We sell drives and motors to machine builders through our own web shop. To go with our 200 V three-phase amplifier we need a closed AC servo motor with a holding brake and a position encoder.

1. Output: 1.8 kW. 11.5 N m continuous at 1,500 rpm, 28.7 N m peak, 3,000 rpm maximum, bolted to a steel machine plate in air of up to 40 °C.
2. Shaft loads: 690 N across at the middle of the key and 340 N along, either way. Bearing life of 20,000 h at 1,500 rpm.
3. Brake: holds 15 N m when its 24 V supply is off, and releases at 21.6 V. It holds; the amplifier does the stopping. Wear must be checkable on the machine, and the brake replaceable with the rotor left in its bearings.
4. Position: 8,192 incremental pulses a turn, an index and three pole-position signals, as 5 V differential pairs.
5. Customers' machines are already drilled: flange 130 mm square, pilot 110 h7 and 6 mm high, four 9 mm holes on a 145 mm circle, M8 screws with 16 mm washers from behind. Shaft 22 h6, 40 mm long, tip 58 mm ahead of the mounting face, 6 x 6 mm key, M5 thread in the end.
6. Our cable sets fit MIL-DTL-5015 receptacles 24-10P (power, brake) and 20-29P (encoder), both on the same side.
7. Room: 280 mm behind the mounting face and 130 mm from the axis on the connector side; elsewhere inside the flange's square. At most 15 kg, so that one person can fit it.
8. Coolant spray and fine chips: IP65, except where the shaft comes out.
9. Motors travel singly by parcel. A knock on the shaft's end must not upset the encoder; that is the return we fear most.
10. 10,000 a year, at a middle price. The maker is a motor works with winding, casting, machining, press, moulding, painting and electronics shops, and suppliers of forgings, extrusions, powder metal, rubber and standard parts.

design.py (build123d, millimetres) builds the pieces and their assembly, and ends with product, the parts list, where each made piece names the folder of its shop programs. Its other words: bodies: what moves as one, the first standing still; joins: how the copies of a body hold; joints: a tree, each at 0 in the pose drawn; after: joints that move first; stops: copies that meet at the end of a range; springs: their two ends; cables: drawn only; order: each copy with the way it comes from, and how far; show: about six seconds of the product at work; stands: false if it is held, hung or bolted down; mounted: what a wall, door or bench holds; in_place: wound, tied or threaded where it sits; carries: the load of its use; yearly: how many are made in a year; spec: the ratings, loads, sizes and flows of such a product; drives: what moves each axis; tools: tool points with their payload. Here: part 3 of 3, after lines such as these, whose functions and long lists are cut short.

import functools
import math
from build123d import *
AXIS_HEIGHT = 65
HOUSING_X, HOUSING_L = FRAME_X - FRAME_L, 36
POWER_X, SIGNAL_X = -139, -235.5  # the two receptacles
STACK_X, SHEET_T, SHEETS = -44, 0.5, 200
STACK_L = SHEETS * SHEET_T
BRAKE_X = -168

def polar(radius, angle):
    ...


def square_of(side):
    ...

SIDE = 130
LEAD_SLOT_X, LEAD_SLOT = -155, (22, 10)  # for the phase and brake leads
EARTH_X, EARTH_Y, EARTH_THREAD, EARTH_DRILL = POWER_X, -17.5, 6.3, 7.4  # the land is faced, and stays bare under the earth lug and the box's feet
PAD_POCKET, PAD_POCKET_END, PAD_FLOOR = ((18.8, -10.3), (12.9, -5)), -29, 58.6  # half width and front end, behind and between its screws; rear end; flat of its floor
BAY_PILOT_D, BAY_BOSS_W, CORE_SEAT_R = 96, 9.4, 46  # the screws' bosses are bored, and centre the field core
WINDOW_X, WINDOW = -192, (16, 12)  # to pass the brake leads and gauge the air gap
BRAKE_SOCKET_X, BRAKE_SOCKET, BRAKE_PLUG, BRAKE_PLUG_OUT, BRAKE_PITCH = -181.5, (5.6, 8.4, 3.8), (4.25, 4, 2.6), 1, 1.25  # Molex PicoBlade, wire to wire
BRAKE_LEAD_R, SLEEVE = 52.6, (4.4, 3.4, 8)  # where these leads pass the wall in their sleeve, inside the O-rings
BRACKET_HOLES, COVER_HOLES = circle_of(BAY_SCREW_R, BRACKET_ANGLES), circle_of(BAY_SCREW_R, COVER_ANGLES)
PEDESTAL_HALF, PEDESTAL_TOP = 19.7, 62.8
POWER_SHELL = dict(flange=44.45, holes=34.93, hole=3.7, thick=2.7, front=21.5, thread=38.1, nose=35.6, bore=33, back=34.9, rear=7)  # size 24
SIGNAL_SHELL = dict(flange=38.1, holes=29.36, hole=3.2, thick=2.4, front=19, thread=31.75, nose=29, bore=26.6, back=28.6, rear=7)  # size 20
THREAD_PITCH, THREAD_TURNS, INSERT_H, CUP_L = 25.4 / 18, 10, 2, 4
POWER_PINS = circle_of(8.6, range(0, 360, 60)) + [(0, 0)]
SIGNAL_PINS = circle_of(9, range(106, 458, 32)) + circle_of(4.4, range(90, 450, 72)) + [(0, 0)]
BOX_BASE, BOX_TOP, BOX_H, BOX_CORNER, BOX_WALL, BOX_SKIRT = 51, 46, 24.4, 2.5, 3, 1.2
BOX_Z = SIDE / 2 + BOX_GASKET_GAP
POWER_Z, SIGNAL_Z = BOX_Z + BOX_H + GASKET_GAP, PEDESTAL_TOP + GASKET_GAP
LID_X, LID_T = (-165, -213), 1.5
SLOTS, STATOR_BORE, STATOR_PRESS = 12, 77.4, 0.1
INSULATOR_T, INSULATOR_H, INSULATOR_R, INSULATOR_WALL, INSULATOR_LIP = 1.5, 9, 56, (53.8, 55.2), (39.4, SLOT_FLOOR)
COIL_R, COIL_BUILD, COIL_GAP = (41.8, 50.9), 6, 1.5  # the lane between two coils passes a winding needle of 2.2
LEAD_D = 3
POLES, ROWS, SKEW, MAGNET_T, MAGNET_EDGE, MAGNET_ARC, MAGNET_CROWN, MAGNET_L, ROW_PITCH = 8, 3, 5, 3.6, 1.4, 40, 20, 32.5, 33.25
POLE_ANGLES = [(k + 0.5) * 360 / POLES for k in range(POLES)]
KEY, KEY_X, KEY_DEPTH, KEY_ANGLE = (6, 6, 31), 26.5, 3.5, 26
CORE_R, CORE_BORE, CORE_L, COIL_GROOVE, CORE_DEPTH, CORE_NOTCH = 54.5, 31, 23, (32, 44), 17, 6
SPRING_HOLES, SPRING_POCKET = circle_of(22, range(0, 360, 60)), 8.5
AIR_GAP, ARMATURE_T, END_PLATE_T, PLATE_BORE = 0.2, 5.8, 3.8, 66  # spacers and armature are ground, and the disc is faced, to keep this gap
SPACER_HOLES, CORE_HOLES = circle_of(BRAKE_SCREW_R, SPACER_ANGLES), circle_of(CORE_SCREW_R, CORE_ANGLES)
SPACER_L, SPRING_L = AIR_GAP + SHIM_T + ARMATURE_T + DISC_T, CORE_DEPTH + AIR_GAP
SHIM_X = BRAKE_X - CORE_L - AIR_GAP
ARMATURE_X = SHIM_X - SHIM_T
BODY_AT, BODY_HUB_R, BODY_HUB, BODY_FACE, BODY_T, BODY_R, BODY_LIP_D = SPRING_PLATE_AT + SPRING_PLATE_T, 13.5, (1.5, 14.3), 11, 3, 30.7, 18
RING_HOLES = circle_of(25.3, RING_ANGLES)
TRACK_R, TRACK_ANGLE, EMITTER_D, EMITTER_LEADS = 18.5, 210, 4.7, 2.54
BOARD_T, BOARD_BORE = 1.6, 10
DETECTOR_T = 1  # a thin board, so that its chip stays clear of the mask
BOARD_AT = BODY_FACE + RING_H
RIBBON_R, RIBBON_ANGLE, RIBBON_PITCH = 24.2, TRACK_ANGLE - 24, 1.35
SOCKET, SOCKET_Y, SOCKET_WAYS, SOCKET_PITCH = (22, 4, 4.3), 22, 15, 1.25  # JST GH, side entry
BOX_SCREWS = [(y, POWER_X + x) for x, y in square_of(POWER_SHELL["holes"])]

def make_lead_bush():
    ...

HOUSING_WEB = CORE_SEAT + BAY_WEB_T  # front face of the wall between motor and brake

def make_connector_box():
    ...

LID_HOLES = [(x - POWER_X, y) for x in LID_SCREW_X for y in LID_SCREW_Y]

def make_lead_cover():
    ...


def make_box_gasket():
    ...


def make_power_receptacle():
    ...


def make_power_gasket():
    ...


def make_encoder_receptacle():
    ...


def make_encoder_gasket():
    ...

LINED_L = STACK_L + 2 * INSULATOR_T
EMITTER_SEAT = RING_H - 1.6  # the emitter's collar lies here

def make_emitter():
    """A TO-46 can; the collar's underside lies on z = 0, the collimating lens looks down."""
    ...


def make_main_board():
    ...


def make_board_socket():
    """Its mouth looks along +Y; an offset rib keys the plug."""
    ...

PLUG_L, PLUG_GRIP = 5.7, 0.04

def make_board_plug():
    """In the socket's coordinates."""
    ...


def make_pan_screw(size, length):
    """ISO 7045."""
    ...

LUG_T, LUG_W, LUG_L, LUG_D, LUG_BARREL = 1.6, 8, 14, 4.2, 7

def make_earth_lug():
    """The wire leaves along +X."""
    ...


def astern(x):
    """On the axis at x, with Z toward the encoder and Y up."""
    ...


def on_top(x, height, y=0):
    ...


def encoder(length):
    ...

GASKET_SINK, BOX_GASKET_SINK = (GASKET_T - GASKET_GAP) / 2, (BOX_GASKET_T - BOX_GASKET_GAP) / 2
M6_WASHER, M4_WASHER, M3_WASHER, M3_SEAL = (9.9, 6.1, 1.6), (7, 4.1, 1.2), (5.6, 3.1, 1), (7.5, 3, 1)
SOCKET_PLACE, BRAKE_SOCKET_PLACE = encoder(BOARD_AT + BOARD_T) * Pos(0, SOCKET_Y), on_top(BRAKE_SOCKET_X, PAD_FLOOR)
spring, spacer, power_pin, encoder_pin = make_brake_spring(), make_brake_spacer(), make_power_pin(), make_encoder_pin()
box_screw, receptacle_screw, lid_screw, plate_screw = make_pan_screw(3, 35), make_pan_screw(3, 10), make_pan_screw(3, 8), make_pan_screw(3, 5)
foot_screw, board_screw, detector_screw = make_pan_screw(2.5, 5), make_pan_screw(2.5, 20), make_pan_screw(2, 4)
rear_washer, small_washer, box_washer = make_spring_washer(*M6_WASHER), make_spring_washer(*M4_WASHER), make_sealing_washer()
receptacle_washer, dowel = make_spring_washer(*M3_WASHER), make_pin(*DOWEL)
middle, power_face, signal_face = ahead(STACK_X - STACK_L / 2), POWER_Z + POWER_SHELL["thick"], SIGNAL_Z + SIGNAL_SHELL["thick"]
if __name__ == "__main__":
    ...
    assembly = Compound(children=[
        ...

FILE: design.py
        encoder(BODY_FACE + EMITTER_SEAT) * Rot(0, 0, TRACK_ANGLE) * Pos(TRACK_R, 0) * make_emitter(),  # Emitter-1
        encoder(BOARD_AT) * make_main_board(),  # Main board-1
        *[encoder(BOARD_AT + BOARD_T) * Pos(*at) * board_screw for at in RING_HOLES],  # Board screw
        SOCKET_PLACE * make_board_socket(),  # Board socket-1
        SOCKET_PLACE * make_board_plug(),  # Board plug-1
        on_top(SIGNAL_X, PEDESTAL_TOP - GASKET_SINK) * make_encoder_gasket(),  # Encoder gasket-1
        on_top(SIGNAL_X, SIGNAL_Z) * make_encoder_receptacle(),  # Encoder receptacle-1
        *[on_top(SIGNAL_X + x, SIGNAL_Z, y) * encoder_pin for x, y in SIGNAL_PINS],  # Encoder pin
        *[on_top(SIGNAL_X + x, signal_face, y) * receptacle_washer for x, y in square_of(SIGNAL_SHELL["holes"])],  # Receptacle washer
        *[on_top(SIGNAL_X + x, signal_face + M3_WASHER[2], y) * receptacle_screw for x, y in square_of(SIGNAL_SHELL["holes"])],  # Receptacle screw
        on_top(LEAD_SLOT_X, SIDE / 2) * make_lead_bush(),  # Lead bush-1
        on_top(POWER_X, SIDE / 2 - BOX_GASKET_SINK) * make_box_gasket(),  # Box gasket-1
        on_top(POWER_X, BOX_Z) * make_connector_box(),  # Connector box-1
        on_top(POWER_X, BOX_Z + BOX_H - GASKET_SINK) * make_power_gasket(),  # Power gasket-1
        on_top(POWER_X, POWER_Z) * make_power_receptacle(),  # Power receptacle-1
        *[on_top(POWER_X + x, POWER_Z, y) * power_pin for x, y in POWER_PINS],  # Power pin
        *[on_top(x, power_face, y) * box_washer for y, x in BOX_SCREWS],  # Box washer
        *[on_top(x, power_face + M3_SEAL[2], y) * box_screw for y, x in BOX_SCREWS],  # Box screw
        on_top(sum(LID_X) / 2, BOX_Z) * make_lead_cover(),  # Lead cover-1
        *[on_top(POWER_X + x, BOX_Z + LID_T, y) * lid_screw for x, y in LID_HOLES],  # Lead cover screw
        on_top(EARTH_X, SIDE / 2, EARTH_Y) * Rot(0, 0, 90) * make_earth_lug(),  # Earth lug-1
        on_top(EARTH_X, SIDE / 2 + LUG_T, EARTH_Y) * small_washer,  # Earth washer-1
        on_top(EARTH_X, SIDE / 2 + LUG_T + M4_WASHER[2], EARTH_Y) * make_pan_screw(4, 8),  # Earth screw-1
    ])


# ================================================================ product
def copies(name, count):
    return [f"{name}-{k + 1}" for k in range(count)]


def made(name, material, finish, **more):
    return {name: {"folder": name.lower().replace(" ", "_"), "material": material, "finish": finish, **more}}


def bought(name, sold_as, finish, material=None, grams=None, **more):
    return {name: {"bought": sold_as, "finish": finish, **({"material": material, "grams": grams} if material else {}), **more}}


def put(names, way, travel):
    return {"put": [names] if isinstance(names, str) else names, "from": way, "travel": travel}


def spot(place, x=0.0, y=0.0, z=0.0):
    return [round(value, 2) for value in (place * Pos(x, y, z)).position]


def cable(diameter, finish, *points):
    return {"d": diameter, "finish": finish, "through": [["stator", list(at), list(way)] for at, way in points]}


def link(start, end, radius, diameter, way):
    """A sleeved wire from one coil to another, cast into the front (1) or the rear (-1) winding head."""
    x, turn = STACK_X - STACK_L / 2 + way * (LINED_L / 2 + COIL_BUILD), 1 if end > start else -1
    return cable(diameter, "copper", *[((x + way * (0.4 * diameter if angle in (start, end) else 2), polar(radius, angle)[0], AXIS_HEIGHT + polar(radius, angle)[1]), (0, *polar(turn, angle + 90)))
                                       for angle in range(start, end + turn, 15 * turn)])


def brake_lead(*points):
    return cable(1, "black plastic", *[((x, y, AXIS_HEIGHT + height), way) for x, y, height, way in points])


FRONT, REAR, UP, DOWN, NEAR, FAR = [1, 0, 0], [-1, 0, 0], [0, 0, 1], [0, 0, -1], [0, -1, 0], [0, 1, 0]
KEY_WAY = [0, *polar(1, 90 + KEY_ANGLE)]
PAINT = "#2b322f paint"
STATOR_SHEETS, ROTOR_SHEETS, MAGNETS = copies("Stator lamination", SHEETS), copies("Rotor lamination", SHEETS), copies("Magnet", ROWS * POLES)
LINERS, WEDGES, COILS = copies("Slot liner", SLOTS), copies("Slot wedge", SLOTS), copies("Coil", SLOTS)
PHASE_ANGLES = (60, 90, 120)  # each phase's first coil; a ring in the rear head feeds it and three more, at every third tooth, in parallel. In the front head each three neighbours meet in a star point
PHASE_RINGS = ((COIL_R[0] + 4.5, -90), (COIL_R[0] + 1.5, -90), (COIL_R[0] + 7.5, 90))  # radius, and degrees from coil to coil
LEAD_X = STACK_X - STACK_L - INSULATOR_T - COIL_BUILD - LEAD_D / 2
POWER_CUPS = [(POWER_X + x, y, AXIS_HEIGHT + POWER_Z - POWER_SHELL["rear"] - CUP_L) for x, y in POWER_PINS]
SIGNAL_CUPS = sorted(((SIGNAL_X + x, y, AXIS_HEIGHT + SIGNAL_Z - SIGNAL_SHELL["rear"] - CUP_L) for x, y in SIGNAL_PINS[:SOCKET_WAYS]), key=lambda at: -at[1])
TOP = AXIS_HEIGHT + SIDE / 2
BRAKE_LEAD_X, BRAKE_SOCKET_Z = BRAKE_X - CORE_L + 3, PAD_FLOOR + BRAKE_SOCKET[2] / 2

product = {
    "name": "AC servo motor 1.8 kW, 130 mm flange, with brake and encoder",
    "yearly": 10000,
    "pieces": {
        **made("Front shield", "aluminium A380", "aluminium"),  # bare all over
        **made("Frame", "aluminium 6063-T6", PAINT),
        **made("Brake housing", "aluminium A380", PAINT),
        **made("Encoder bracket", "aluminium A380", PAINT),
        **made("Encoder cover", "aluminium A380", PAINT),
        **made("Connector box", "aluminium A380", PAINT),
        **made("Lead cover", "steel DC01", PAINT),
        **made("Rating plate", "aluminium 1050-H14", "aluminium"),
        **made("Cover gasket", "rubber NBR", "black rubber"),
        **made("Box gasket", "rubber NBR", "black rubber"),
        **made("Power gasket", "rubber NBR", "black rubber"),
        **made("Lead bush", "silicone", "black rubber"),
        **made("Bearing retainer", "aluminium A380", "aluminium"),
        **made("Stator lamination", "electrical steel M400-50A", "steel"),
        **made("End insulator", "PBT-GF30 V0", "white plastic"),
        **made("Slot wedge", "phenolic laminate", "brown plastic"),
        **made("Shaft", "steel C45", "bright steel"),
        **made("Rotor lamination", "electrical steel M400-50A", "steel"),
        **made("Balance plate", "stainless steel 304", "stainless steel"),
        **made("Field core", "sintered steel", "steel"),  # a soft magnetic iron-phosphorus powder
        **made("Brake spring", "spring steel", "steel"),
        **made("Armature", "mild steel S235", "steel"),
        **made("Armature shim", "brass C260", "brass"),
        **made("Friction disc", "bakelite", "#5a4632 plastic"),
        **made("Brake end plate", "mild steel S235", "steel"),
        **made("Brake spacer", "free-cutting steel 11SMnPb30", "steel"),
        **made("Brake hub", "sintered steel", "steel"),
        **made("Spring plate", "stainless spring steel 301", "stainless steel"),
        **made("Encoder body", "aluminium A380", "aluminium"),
        **made("Encoder hub", "brass C360", "brass"),
        **made("Dust ring", "PC", "black plastic"),
        **made("Main board", "FR4", "green"),
        **made("Detector board", "FR4", "green"),
        # Wire, paper, resin and tape are bought as such, and wound, folded or poured by the maker
        **bought("Coil", "enamelled copper wire 0.85 mm, class F, 52 turns", "copper", "copper", 65),
        **bought("Slot liner", "aramid slot paper 0.25 mm", "#e8dfc0 plastic", "aramid paper", 1.1),
        **bought("Front potting", "filled epoxy casting resin, class F", "#d9d5cb plastic", "epoxy resin", 140),
        **bought("Rear potting", "filled epoxy casting resin, class F", "#d9d5cb plastic", "epoxy resin", 80),
        **bought("Magnet", "NdFeB arc magnet N38SH, R34 x 40 deg x 3.6 x 32.5", "nickel", "neodymium", 18.5),  # magnetised on the finished rotor
        **bought("Rotor wrap", "glass banding tape, resin-filled", "#b5a273 plastic", "glass tape", 18),
        **bought("Brake coil", "enamelled copper wire 0.4 mm, 880 turns: brake coil 24 V 20 W", "copper", "copper", 235),
        **bought("Code disc", "glass code disc 42 x 10 x 1, 2048 lines with index and pole tracks", "clear", "glass", 3.3),  # the detector makes four pulses of each line
        **bought("Reticle", "glass encoder mask 16 x 5 x 1, chrome grating for 2048 lines, index and pole tracks", "clear", "glass", 0.2),
        **bought("Emitter", "collimated infrared LED for encoders, TO-46 can with lens, 850 nm, 20 mA", "nickel", "steel and glass", 0.3),
        **bought("Board socket", "JST GH socket SM15B-GHS-TB, 15 ways", "white plastic", "PA9T", 0.5),
        **bought("Board plug", "JST GH plug GHR-15V-S, 15 ways", "white plastic", "PBT", 0.3),
        **bought("Brake socket", "Molex PicoBlade housing 51047-0200, 2 ways, wire to wire", "white plastic", "PA66", 0.15),
        **bought("Brake plug", "Molex PicoBlade plug 51021-0200, 2 ways", "white plastic", "PBT", 0.05),
        **bought("Power receptacle", "circular receptacle MS3102A24-10P, 7 pins, 46 A, 500 V", "#3a423c paint", "aluminium", 45),
        **bought("Power pin", "circular receptacle MS3102A24-10P, 7 pins, 46 A, 500 V", "silver", "copper alloy", 2.6),
        **bought("Encoder receptacle", "circular receptacle MS3102A20-29P, 17 pins, 13 A", "#4a5248 paint", "aluminium", 28),
        **bought("Encoder pin", "circular receptacle MS3102A20-29P, 17 pins, 13 A", "silver", "copper alloy", 0.45),
        **bought("Encoder gasket", "flange gasket MS52000 for shell size 20", "black rubber", "rubber NBR", 1.1),
        **bought("Front bearing outer ring", "ball bearing 6206-2RS, 30 x 62 x 16", "steel", "bearing steel", 135),
        **bought("Front bearing inner ring", "ball bearing 6206-2RS, 30 x 62 x 16", "steel", "bearing steel", 65),
        **bought("Rear bearing outer ring", "ball bearing 6204-2RS, 20 x 47 x 14", "steel", "bearing steel", 73),
        **bought("Rear bearing inner ring", "ball bearing 6204-2RS, 20 x 47 x 14", "steel", "bearing steel", 33),
        **bought("Encoder bearing outer ring", "BEARING 6801", "steel"),
        **bought("Encoder bearing inner ring", "BEARING 6801", "steel"),
        **bought("Bearing shim", "shim ring 18 x 20.8 x 0.5 for the outer ring of bearing 6801", "bright steel", "spring steel", 0.3),
        **bought("Wave washer", "wave spring washer for bearing 6204, 46.6 x 39.2 x 0.6, 90 N", "bright steel", "spring steel", 2.3, flexible=True),
        **bought("Shaft seal", "rotary shaft seal 30 x 45 x 7, type A, fkm", "#4a3533 rubber", "rubber FKM", 14),
        **bought("Front O-ring", "ORING 113x1.5", "black rubber"),
        **bought("Rear O-ring", "ORING 115x1.5", "black rubber"),
        **bought("Bracket O-ring", "ORING 114x1.5", "black rubber"),
        **bought("Front circlip", "shaft circlip DIN 471 30 x 1.5, groove 28.6 x 1.6", "blackened spring steel", "spring steel", 3.2, flexible=True),
        **bought("Hub circlip", "shaft circlip DIN 471 17 x 1, groove 16.2 x 1.1", "blackened spring steel", "spring steel", 0.8, flexible=True),
        **bought("Shaft key", "parallel key DIN6885 AB 6 x 6 x 31, steel C45", "bright steel", "steel C45", 8.5),
        **bought("Rotor key", "parallel key DIN6885 A 8 x 7 x 90, steel C45", "bright steel", "steel C45", 38.7),
        **bought("Hub key", "parallel key DIN6885 A 5 x 5 x 16, steel C45", "bright steel", "steel C45", 2.9),
        **bought("Earth lug", "bare ring terminal 2.5 mm2, M4", "tin", "copper, tinned", 1.2),
        **bought("Rear washer", "spring lock washer M6, DIN 7980, square section, 6.1 x 9.9 x 1.6", "blackened steel", "spring steel", 0.5),
        **bought("Earth washer", "spring lock washer M4, DIN 7980, square section, 4.1 x 7 x 1.2", "zinc steel", "spring steel", 0.2),
        **bought("Encoder hub washer", "spring lock washer M4, DIN 7980, square section, 4.1 x 7 x 1.2", "zinc steel", "spring steel", 0.2),
        **bought("Receptacle washer", "spring lock washer M3, DIN 7980, square section, 3.1 x 5.6 x 1", "zinc steel", "spring steel", 0.1),
        **bought("Box washer", "bonded sealing washer for M3, 7.5 x 1, steel with a nitrile lip", "zinc steel", "steel and rubber NBR", 0.2),

        **bought("Lead sleeve", "silicone sleeving 3.4 x 0.5", "white rubber", "silicone", 0.06),
        **bought("Stator pin", "ISO2338 4x8", "steel"),
        **bought("Dowel", "ISO2338 3x6", "steel"),
        **bought("Front screw", "ISO4762 M6x20", "blackened steel"),
        **bought("Rear screw", "ISO4762 M6x40", "blackened steel"),
        **bought("Retainer screw", "ISO4762 M4x30", "blackened steel"),
        **bought("Core screw", "ISO4762 M4x30", "blackened steel"),
        **bought("Bracket screw", "ISO4762 M4x12", "blackened steel"),
        **bought("Cover screw", "ISO4762 M4x16", "blackened steel"),
        **bought("Encoder hub screw", "ISO4762 M4x16", "blackened steel"),
        **bought("Brake screw", "ISO7380 M4x25", "blackened steel"),
        **bought("Earth screw", "ISO7045 M4x8", "zinc steel"),
        **bought("Box screw", "ISO7045 M3x35", "zinc steel"),
        **bought("Receptacle screw", "ISO7045 M3x10", "zinc steel"),
        **bought("Lead cover screw", "ISO7045 M3x8", "zinc steel"),
        **bought("Spring plate screw", "ISO7045 M3x5", "zinc steel"),
        **bought("Foot screw", "ISO7045 M2.5x5", "zinc steel"),
        **bought("Board screw", "ISO7045 M2.5x20", "zinc steel"),
        **bought("Detector screw", "ISO7045 M2x4", "zinc steel"),
    },
    "bodies": {  # the friction disc also floats along its spline, by half the brake's stroke
        "stator": ["Front shield-1", "Frame-1"],
        "rotor": ["Shaft-1", "Shaft key-1", "Front circlip-1", "Front bearing inner ring-1", "Rear bearing inner ring-1", *copies("Balance plate", 2), *ROTOR_SHEETS, *MAGNETS, "Rotor wrap-1",
                  "Rotor key-1", "Hub key-1", "Brake hub-1", "Hub circlip-1", "Friction disc-1", "Encoder hub-1", "Encoder hub washer-1", "Encoder hub screw-1", "Code disc-1", *copies("Encoder bearing inner ring", 2)],
        "armature": ["Armature-1", "Armature shim-1"],
    },
    "joins": [
        # The sheets carry bonding varnish and are baked into stacks. Every sheet has its shrink fit, but only the end ones are listed
        *[[sheet, behind, "glue"] for stack in (STATOR_SHEETS, ROTOR_SHEETS) for sheet, behind in zip(stack, stack[1:])],
        *[[sheet, "Frame-1", "press"] for sheet in (STATOR_SHEETS[0], STATOR_SHEETS[-1])],
        *[[piece, "Shaft-1", "press"] for piece in (ROTOR_SHEETS[0], ROTOR_SHEETS[-1], *copies("Balance plate", 2))],
        ["Stator pin-1", "Frame-1", "press"], *[[dowel, seat, "press"] for dowel, seat in zip(copies("Dowel", 3), ("Frame-1", "Frame-1", "Brake housing-1"))],
        # The coils are wound round teeth and insulators, and resin bonds the whole winding; one partner is listed for each piece
        ["End insulator-1", STATOR_SHEETS[0], "glue"], ["End insulator-2", STATOR_SHEETS[-1], "glue"],
        *[[liner, "End insulator-1", "glue"] for liner in LINERS],
        *[[wedge, liner, "glue"] for wedge, liner in zip(WEDGES, LINERS)],
        *[[coil, "End insulator-1", "tie"] for coil in COILS],
        ["Front potting-1", "End insulator-1", "glue"], ["Rear potting-1", "End insulator-2", "glue"],
        ["Front potting-1", "Frame-1", "glue"], ["Rear potting-1", "Frame-1", "glue"],
        # Each magnet is glued to all the sheets under it, and the wrap to all magnets; one partner is listed for each
        *[[magnet, ROTOR_SHEETS[(2 * (k // POLES) + 1) * SHEETS // (2 * ROWS)], "glue"] for k, magnet in enumerate(MAGNETS)],
        ["Rotor wrap-1", MAGNETS[0], "glue"],
        ["Front bearing inner ring-1", "Shaft-1", "press"], ["Rear bearing inner ring-1", "Shaft-1", "press"],
        ["Shaft seal-1", "Front shield-1", "press"],  # drawn as fitted, without the oversize of its rubber case and lip
        ["Shaft key-1", "Shaft-1", "press"], ["Brake hub-1", "Shaft-1", "press"],
        ["Brake coil-1", "Field core-1", "glue"], ["Lead sleeve-1", "Brake housing-1", "glue"], ["Brake socket-1", "Brake housing-1", "glue"],
        *[[ring, "Encoder body-1", "glue"] for ring in copies("Encoder bearing outer ring", 2)],
        *[[ring, "Encoder hub-1", "glue"] for ring in copies("Encoder bearing inner ring", 2)],
        ["Code disc-1", "Encoder hub-1", "glue"], ["Reticle-1", "Encoder body-1", "glue"], ["Emitter-1", "Main board-1", "solder"], ["Board socket-1", "Main board-1", "solder"],
        ["Board plug-1", "Board socket-1", "press"], ["Brake plug-1", "Brake socket-1", "press"],  # they latch
        # Thread locker; the other screws without a lock washer get it too (varnish on the boards), but aren't listed
        ["Encoder hub screw-1", "Shaft-1", "glue"], *[[screw, "Field core-1", "glue"] for screw in copies("Brake screw", 3)],
        *[[screw, seat, "glue"] for name, count, seat in (("Retainer screw", 3, "Front shield-1"), ("Bracket screw", len(BRACKET_HOLES), "Encoder bracket-1"), ("Cover screw", 4, "Encoder cover-1")) for screw in copies(name, count)],
        *[[pin, f"{kind} receptacle-1", "glue"] for kind, pins in (("Power", POWER_PINS), ("Encoder", SIGNAL_PINS)) for pin in copies(f"{kind} pin", len(pins))],  # bonded into the inserts, as sold
        ["Lead bush-1", "Frame-1", "press"], ["Rating plate-1", "Frame-1", "glue"],
    ],
    "joints": [
        {"name": "brake", "type": "slide", "on": "stator", "moves": "armature", "at": [ARMATURE_X, 0, AXIS_HEIGHT], "axis": FRONT, "range": [0, AIR_GAP]},
        {"name": "shaft", "type": "hinge", "on": "stator", "moves": "rotor", "at": [0, 0, AXIS_HEIGHT], "axis": FRONT, "after": {"brake": AIR_GAP}},
    ],
    "stops": [{"joint": "brake", "at": 0, "between": ["Armature-1", "Friction disc-1"]}, {"joint": "brake", "at": AIR_GAP, "between": ["Armature shim-1", "Field core-1"]}],
    "springs": [{"copy": name, "from": ["stator", spot(astern(SHIM_X + SPRING_L), *at)], "to": ["armature", spot(astern(SHIM_X), *at)]} for name, at in zip(copies("Brake spring", 6), SPRING_HOLES)],
    "drives": [{"joint": "shaft", "by": ["Coil-1", "Magnet-1"], "rated": 11.5, "peak": 28.7, "speed": 18000, "brake": True}],  # 0.64 N m an ampere, 115 V at 3,000 rpm; rated on a steel mounting plate that takes half the heat
    "tools": [{"on": "Shaft-1", "at": [KEY_X + KEY[2] / 2, 0, AXIS_HEIGHT], "payload_kg": 70}],
    # Rails, all from the amplifier's cabinet; it holds the fuses and the overload protection. Its stop circuit opens the mains contactor and the brake relay, and the springs close the brake:
    #   three phases, 200 V, 18 A rated and 45 A peak: power pins A, B, C (46 A) by 2.5 mm2 red, white and blue leads to the star winding
    #   earth: power pin D by a 2.5 mm2 lead to its own screw in the frame
    #   brake, 24 V DC, 0.85 A, from the brake relay with its suppressor: power pins E and F by two 0.14 mm2 leads to a socket under the lead cover, where the coil's leads plug in; G is spare
    #   encoder, 5 V, 0.25 A, from the amplifier's encoder input: 5 V, 0 V, screen and the pairs A, B, Z, U, V, W by fifteen wires to the main board's plug
    #   detector, 5 V, 10 mA, from the main board: an eight-way ribbon, which brings the six tracks' signals back
    # The leads are drawn without the loops that let box and covers be lifted off
    "cables": [
        *[cable(LEAD_D, colour, ((LEAD_X, *(a + b for a, b in zip((0, AXIS_HEIGHT), polar(COIL_R[1] - 3, PHASE_ANGLES[1 - side])))), (0, -0.8 * side, 0.6)), ((LEAD_X, 5 * side, TOP - 1.5), UP), (POWER_CUPS[pin], UP))
          for colour, side, pin in (("red plastic", 1, 2), ("white plastic", 0, 3), ("blue plastic", -1, 4))],
        cable(LEAD_D - 0.6, "green plastic", ((EARTH_X, EARTH_Y + LUG_L, TOP + LUG_D / 2), (0, 1, 0)), (POWER_CUPS[1], UP)),
        *[link(start + k * step, start + (k + 1) * step, radius, 2.2, -1) for start, (radius, step) in zip(PHASE_ANGLES, PHASE_RINGS) for k in range(3)],
        *[link(start + turn, start + turn + 30, COIL_R[1] - 3, 1.5, 1) for start in PHASE_ANGLES[:2] for turn in range(0, 360, 90)],
        *[brake_lead((BRAKE_LEAD_X - side * 0.6, 1.8, COIL_GROOVE[1], UP), (BRAKE_LEAD_X - side * 0.6, 1.8, BAY_PILOT_D / 2, UP), (WINDOW_X + 2 - side * 0.6, 4.5 + side * 0.6, PAD_FLOOR - 1, UP),
                     (WINDOW_X + 7, 9.5 + side * 0.6, BRAKE_SOCKET_Z + 1, FRONT), (BRAKE_SOCKET_X + side * BRAKE_PITCH / 2, BRAKE_SOCKET[1] / 2 + BRAKE_PLUG_OUT, BRAKE_SOCKET_Z, NEAR)) for side in (-1, 1)],
        *[brake_lead((BRAKE_SOCKET_X + side * BRAKE_PITCH / 2, -BRAKE_SOCKET[1] / 2, BRAKE_SOCKET_Z, NEAR), (WINDOW_X + 7, -9 - side * 0.6, BRAKE_SOCKET_Z + 1, REAR), (WINDOW_X + 1, -4 - side * 0.6, PAD_FLOOR - 1, DOWN),
                     (WINDOW_X + 7, -2 - side * 0.6, BRAKE_LEAD_R, FRONT), (HOUSING_X - 2, -side * 0.6, BRAKE_LEAD_R, FRONT), (HOUSING_X + HOUSING_WEB + 2, -side * 0.6, BRAKE_LEAD_R, FRONT),
                     (LEAD_SLOT_X - 3.2, -side * 1.8, SIDE / 2 - 6, UP), (LEAD_SLOT_X - 3.2, -side * 1.8, SIDE / 2 + 1, UP), (*POWER_CUPS[pin][:2], POWER_CUPS[pin][2] - AXIS_HEIGHT, UP)) for side, pin in ((-1, 0), (1, 5))],
        *[cable(0.9, "grey plastic", (spot(SOCKET_PLACE, (k - SOCKET_WAYS // 2) * SOCKET_PITCH, PLUG_L + 0.8 - SOCKET[1] / 2, SOCKET[2] / 2), UP), (cup, UP)) for k, cup in enumerate(SIGNAL_CUPS)],
        cable(0.3, "#c8781e plastic", (spot(encoder(BODY_FACE + DETECTOR_T), *polar(RIBBON_R, RIBBON_ANGLE)), REAR), (spot(encoder(BOARD_AT), *polar(RIBBON_R, RIBBON_ANGLE)), REAR)),
    ],
    "order": [
        {"put": ["Front shield-1"]},
        put(["Front bearing outer ring-1", "Front bearing inner ring-1"], REAR, 30),
        put("Bearing retainer-1", REAR, 20),
        put(copies("Retainer screw", 3), FRONT, 40),
        {"group": "rotor", "steps": [
            {"put": ["Shaft-1"]},
            put("Balance plate-1", REAR, 200),
            put("Rotor key-1", KEY_WAY, 15),
            {"group": "rotor stack", "steps": [{"put": ROTOR_SHEETS[:1]}, *[put(name, REAR, 1) for name in ROTOR_SHEETS[1:]]]},
            put("@rotor stack", REAR, 190),
            *[put(name, [0, *polar(1, KEY_ANGLE + POLE_ANGLES[k % POLES] + (1 - k // POLES) * SKEW)], 20) for k, name in enumerate(MAGNETS)],
            put("Balance plate-2", REAR, 90),
            {"put": ["Rotor wrap-1"], "in_place": "wound"},
            put(["Rear bearing outer ring-1", "Rear bearing inner ring-1"], REAR, 80),
            put("Hub key-1", KEY_WAY, 15),
            # The hub is pressed on while the shaft stands on the anvil, so no bearing takes the force; the bores of brake housing and field core pass over its teeth
            put("Brake hub-1", REAR, 50), put("Hub circlip-1", REAR, 30),
        ]},
        put("@rotor", REAR, 100),
        put("Front circlip-1", FRONT, 80),
        put("Shaft seal-1", FRONT, 80),
        put("Front O-ring-1", REAR, 220),
        {"group": "stator", "steps": [
            {"put": ["Frame-1"]},
            put("Stator pin-1", UP, 15), put("Dowel-1", FRONT, 10), put("Dowel-2", REAR, 10),
            {"group": "winding", "steps": [
                {"put": STATOR_SHEETS[:1]},
                *[put(name, REAR, 1) for name in STATOR_SHEETS[1:]],
                put("End insulator-1", FRONT, 15), put("End insulator-2", REAR, 15),
                put(LINERS, REAR, 120),
                {"put": COILS, "in_place": "wound"},
                put(WEDGES, REAR, 120),
            ]},
            put("@winding", REAR, 150),
            {"put": ["Front potting-1", "Rear potting-1"], "in_place": "poured"},
        ]},
        put("@stator", REAR, 230),
        put(copies("Front screw", 4), FRONT, 30),
        {"group": "rear shield", "steps": [
            {"put": ["Brake housing-1"]},
            put("Lead sleeve-1", FRONT, 20), put("Dowel-3", REAR, 10), put("Brake socket-1", UP, 15),
            put("Wave washer-1", FRONT, 25),
            put("Rear O-ring-1", FRONT, 25),
        ]},
        put("@rear shield", REAR, 80),
        put(copies("Rear washer", 4), REAR, 20), put(copies("Rear screw", 4), REAR, 50),
        # The brake is built in place, from the rear: the loose disc finds the hub's teeth before the end plate loads the springs
        {"group": "magnet", "steps": [{"put": ["Field core-1"]}, put("Brake coil-1", REAR, 20)]},
        put("@magnet", REAR, 65), put(copies("Core screw", len(CORE_HOLES)), REAR, 50),
        put(copies("Brake spring", len(SPRING_HOLES)), REAR, 40), put("Armature shim-1", REAR, 40), put("Armature-1", REAR, 40), put(copies("Brake spacer", len(SPACER_HOLES)), REAR, 25),
        put("Friction disc-1", REAR, 35), put("Brake end plate-1", REAR, 30), put(copies("Brake screw", len(SPACER_HOLES)), REAR, 35),
        put("Brake plug-1", FAR, 4),
        {"group": "bracket", "steps": [{"put": ["Encoder bracket-1"]}, put("Bracket O-ring-1", FRONT, 10)]},
        put("@bracket", REAR, 30),
        put(copies("Bracket screw", len(BRACKET_HOLES)), REAR, 20),
        {"group": "encoder", "steps": [
            {"put": ["Encoder body-1"]},
            put(["Encoder bearing outer ring-1", "Encoder bearing inner ring-1"], REAR, 20), put("Bearing shim-1", REAR, 15), put(["Encoder bearing outer ring-2", "Encoder bearing inner ring-2"], REAR, 20),
            put("Detector board-1", REAR, 10), put(copies("Detector screw", 2), REAR, 10), put("Reticle-1", REAR, 10),
            put("Encoder hub-1", REAR, 25), put("Code disc-1", REAR, 10),
            put("Dust ring-1", REAR, 20), put("Emitter-1", REAR, 10), put("Main board-1", REAR, 10), put("Board socket-1", REAR, 10), put(copies("Board screw", 3), REAR, 25),
            put("Spring plate-1", FRONT, 10), put(copies("Foot screw", 2), FRONT, 10),
        ]},
        put("@encoder", REAR, 25),
        put("Encoder hub washer-1", REAR, 20), put("Encoder hub screw-1", REAR, 30), put(copies("Spring plate screw", 2), REAR, 35),
        {"group": "cover", "steps": [  # the receptacle comes with its leads and their plug, wired on the bench
            {"put": ["Encoder cover-1"]},
            put("Encoder gasket-1", UP, 10), put(["Encoder receptacle-1", *copies("Encoder pin", len(SIGNAL_PINS))], UP, 25), put(copies("Receptacle washer", 4), UP, 25), put(copies("Receptacle screw", 4), UP, 30),
        ]},
        put("Cover gasket-1", REAR, 40), put("Board plug-1", UP, 10), put("@cover", REAR, 50), put(copies("Cover screw", 4), REAR, 60),
        put("Lead bush-1", UP, 15), put("Earth lug-1", UP, 10), put("Earth washer-1", UP, 10), put("Earth screw-1", UP, 15),
        put("Box gasket-1", UP, 15), put("Lead cover-1", UP, 10), put(copies("Lead cover screw", 4), UP, 15),
        put("Connector box-1", UP, 20), put("Power gasket-1", UP, 10), put(["Power receptacle-1", *copies("Power pin", len(POWER_PINS))], UP, 25),
        put(copies("Box washer", 4), UP, 30), put(copies("Box screw", 4), UP, 60),
        put("Shaft key-1", KEY_WAY, 15), put("Rating plate-1", UP, 10),
    ],
    "show": [{"move": {"brake": AIR_GAP}, "seconds": 0.3}, {"move": {"shaft": 90}, "seconds": 0.8}, {"move": {"shaft": 180}, "seconds": 0.8}, {"move": {"shaft": 1080}, "seconds": 2.2, "steady": True},
             {"move": {"shaft": 720}, "seconds": 1.6}, {"move": {"brake": 0}, "seconds": 0.3}],
    "carries": [{"on": ["Shaft-1"], "newtons": 690}, {"on": ["Shaft-1"], "newtons": 340, "way": REAR}],
    "stands": False,
    "mounted": ["Front shield-1"],
    "spec": {
        "grams": 12000,
        "size": [312.5, 130, 181],
        "volts": 200, "watts": 1800, "ip": 65,
        "mates": [["Front shield-1", "PCD 145"], ["Shaft-1", "M5"]],
        "loads": [{"joint": "shaft", "newton_metres": 28.7}],
    },
}
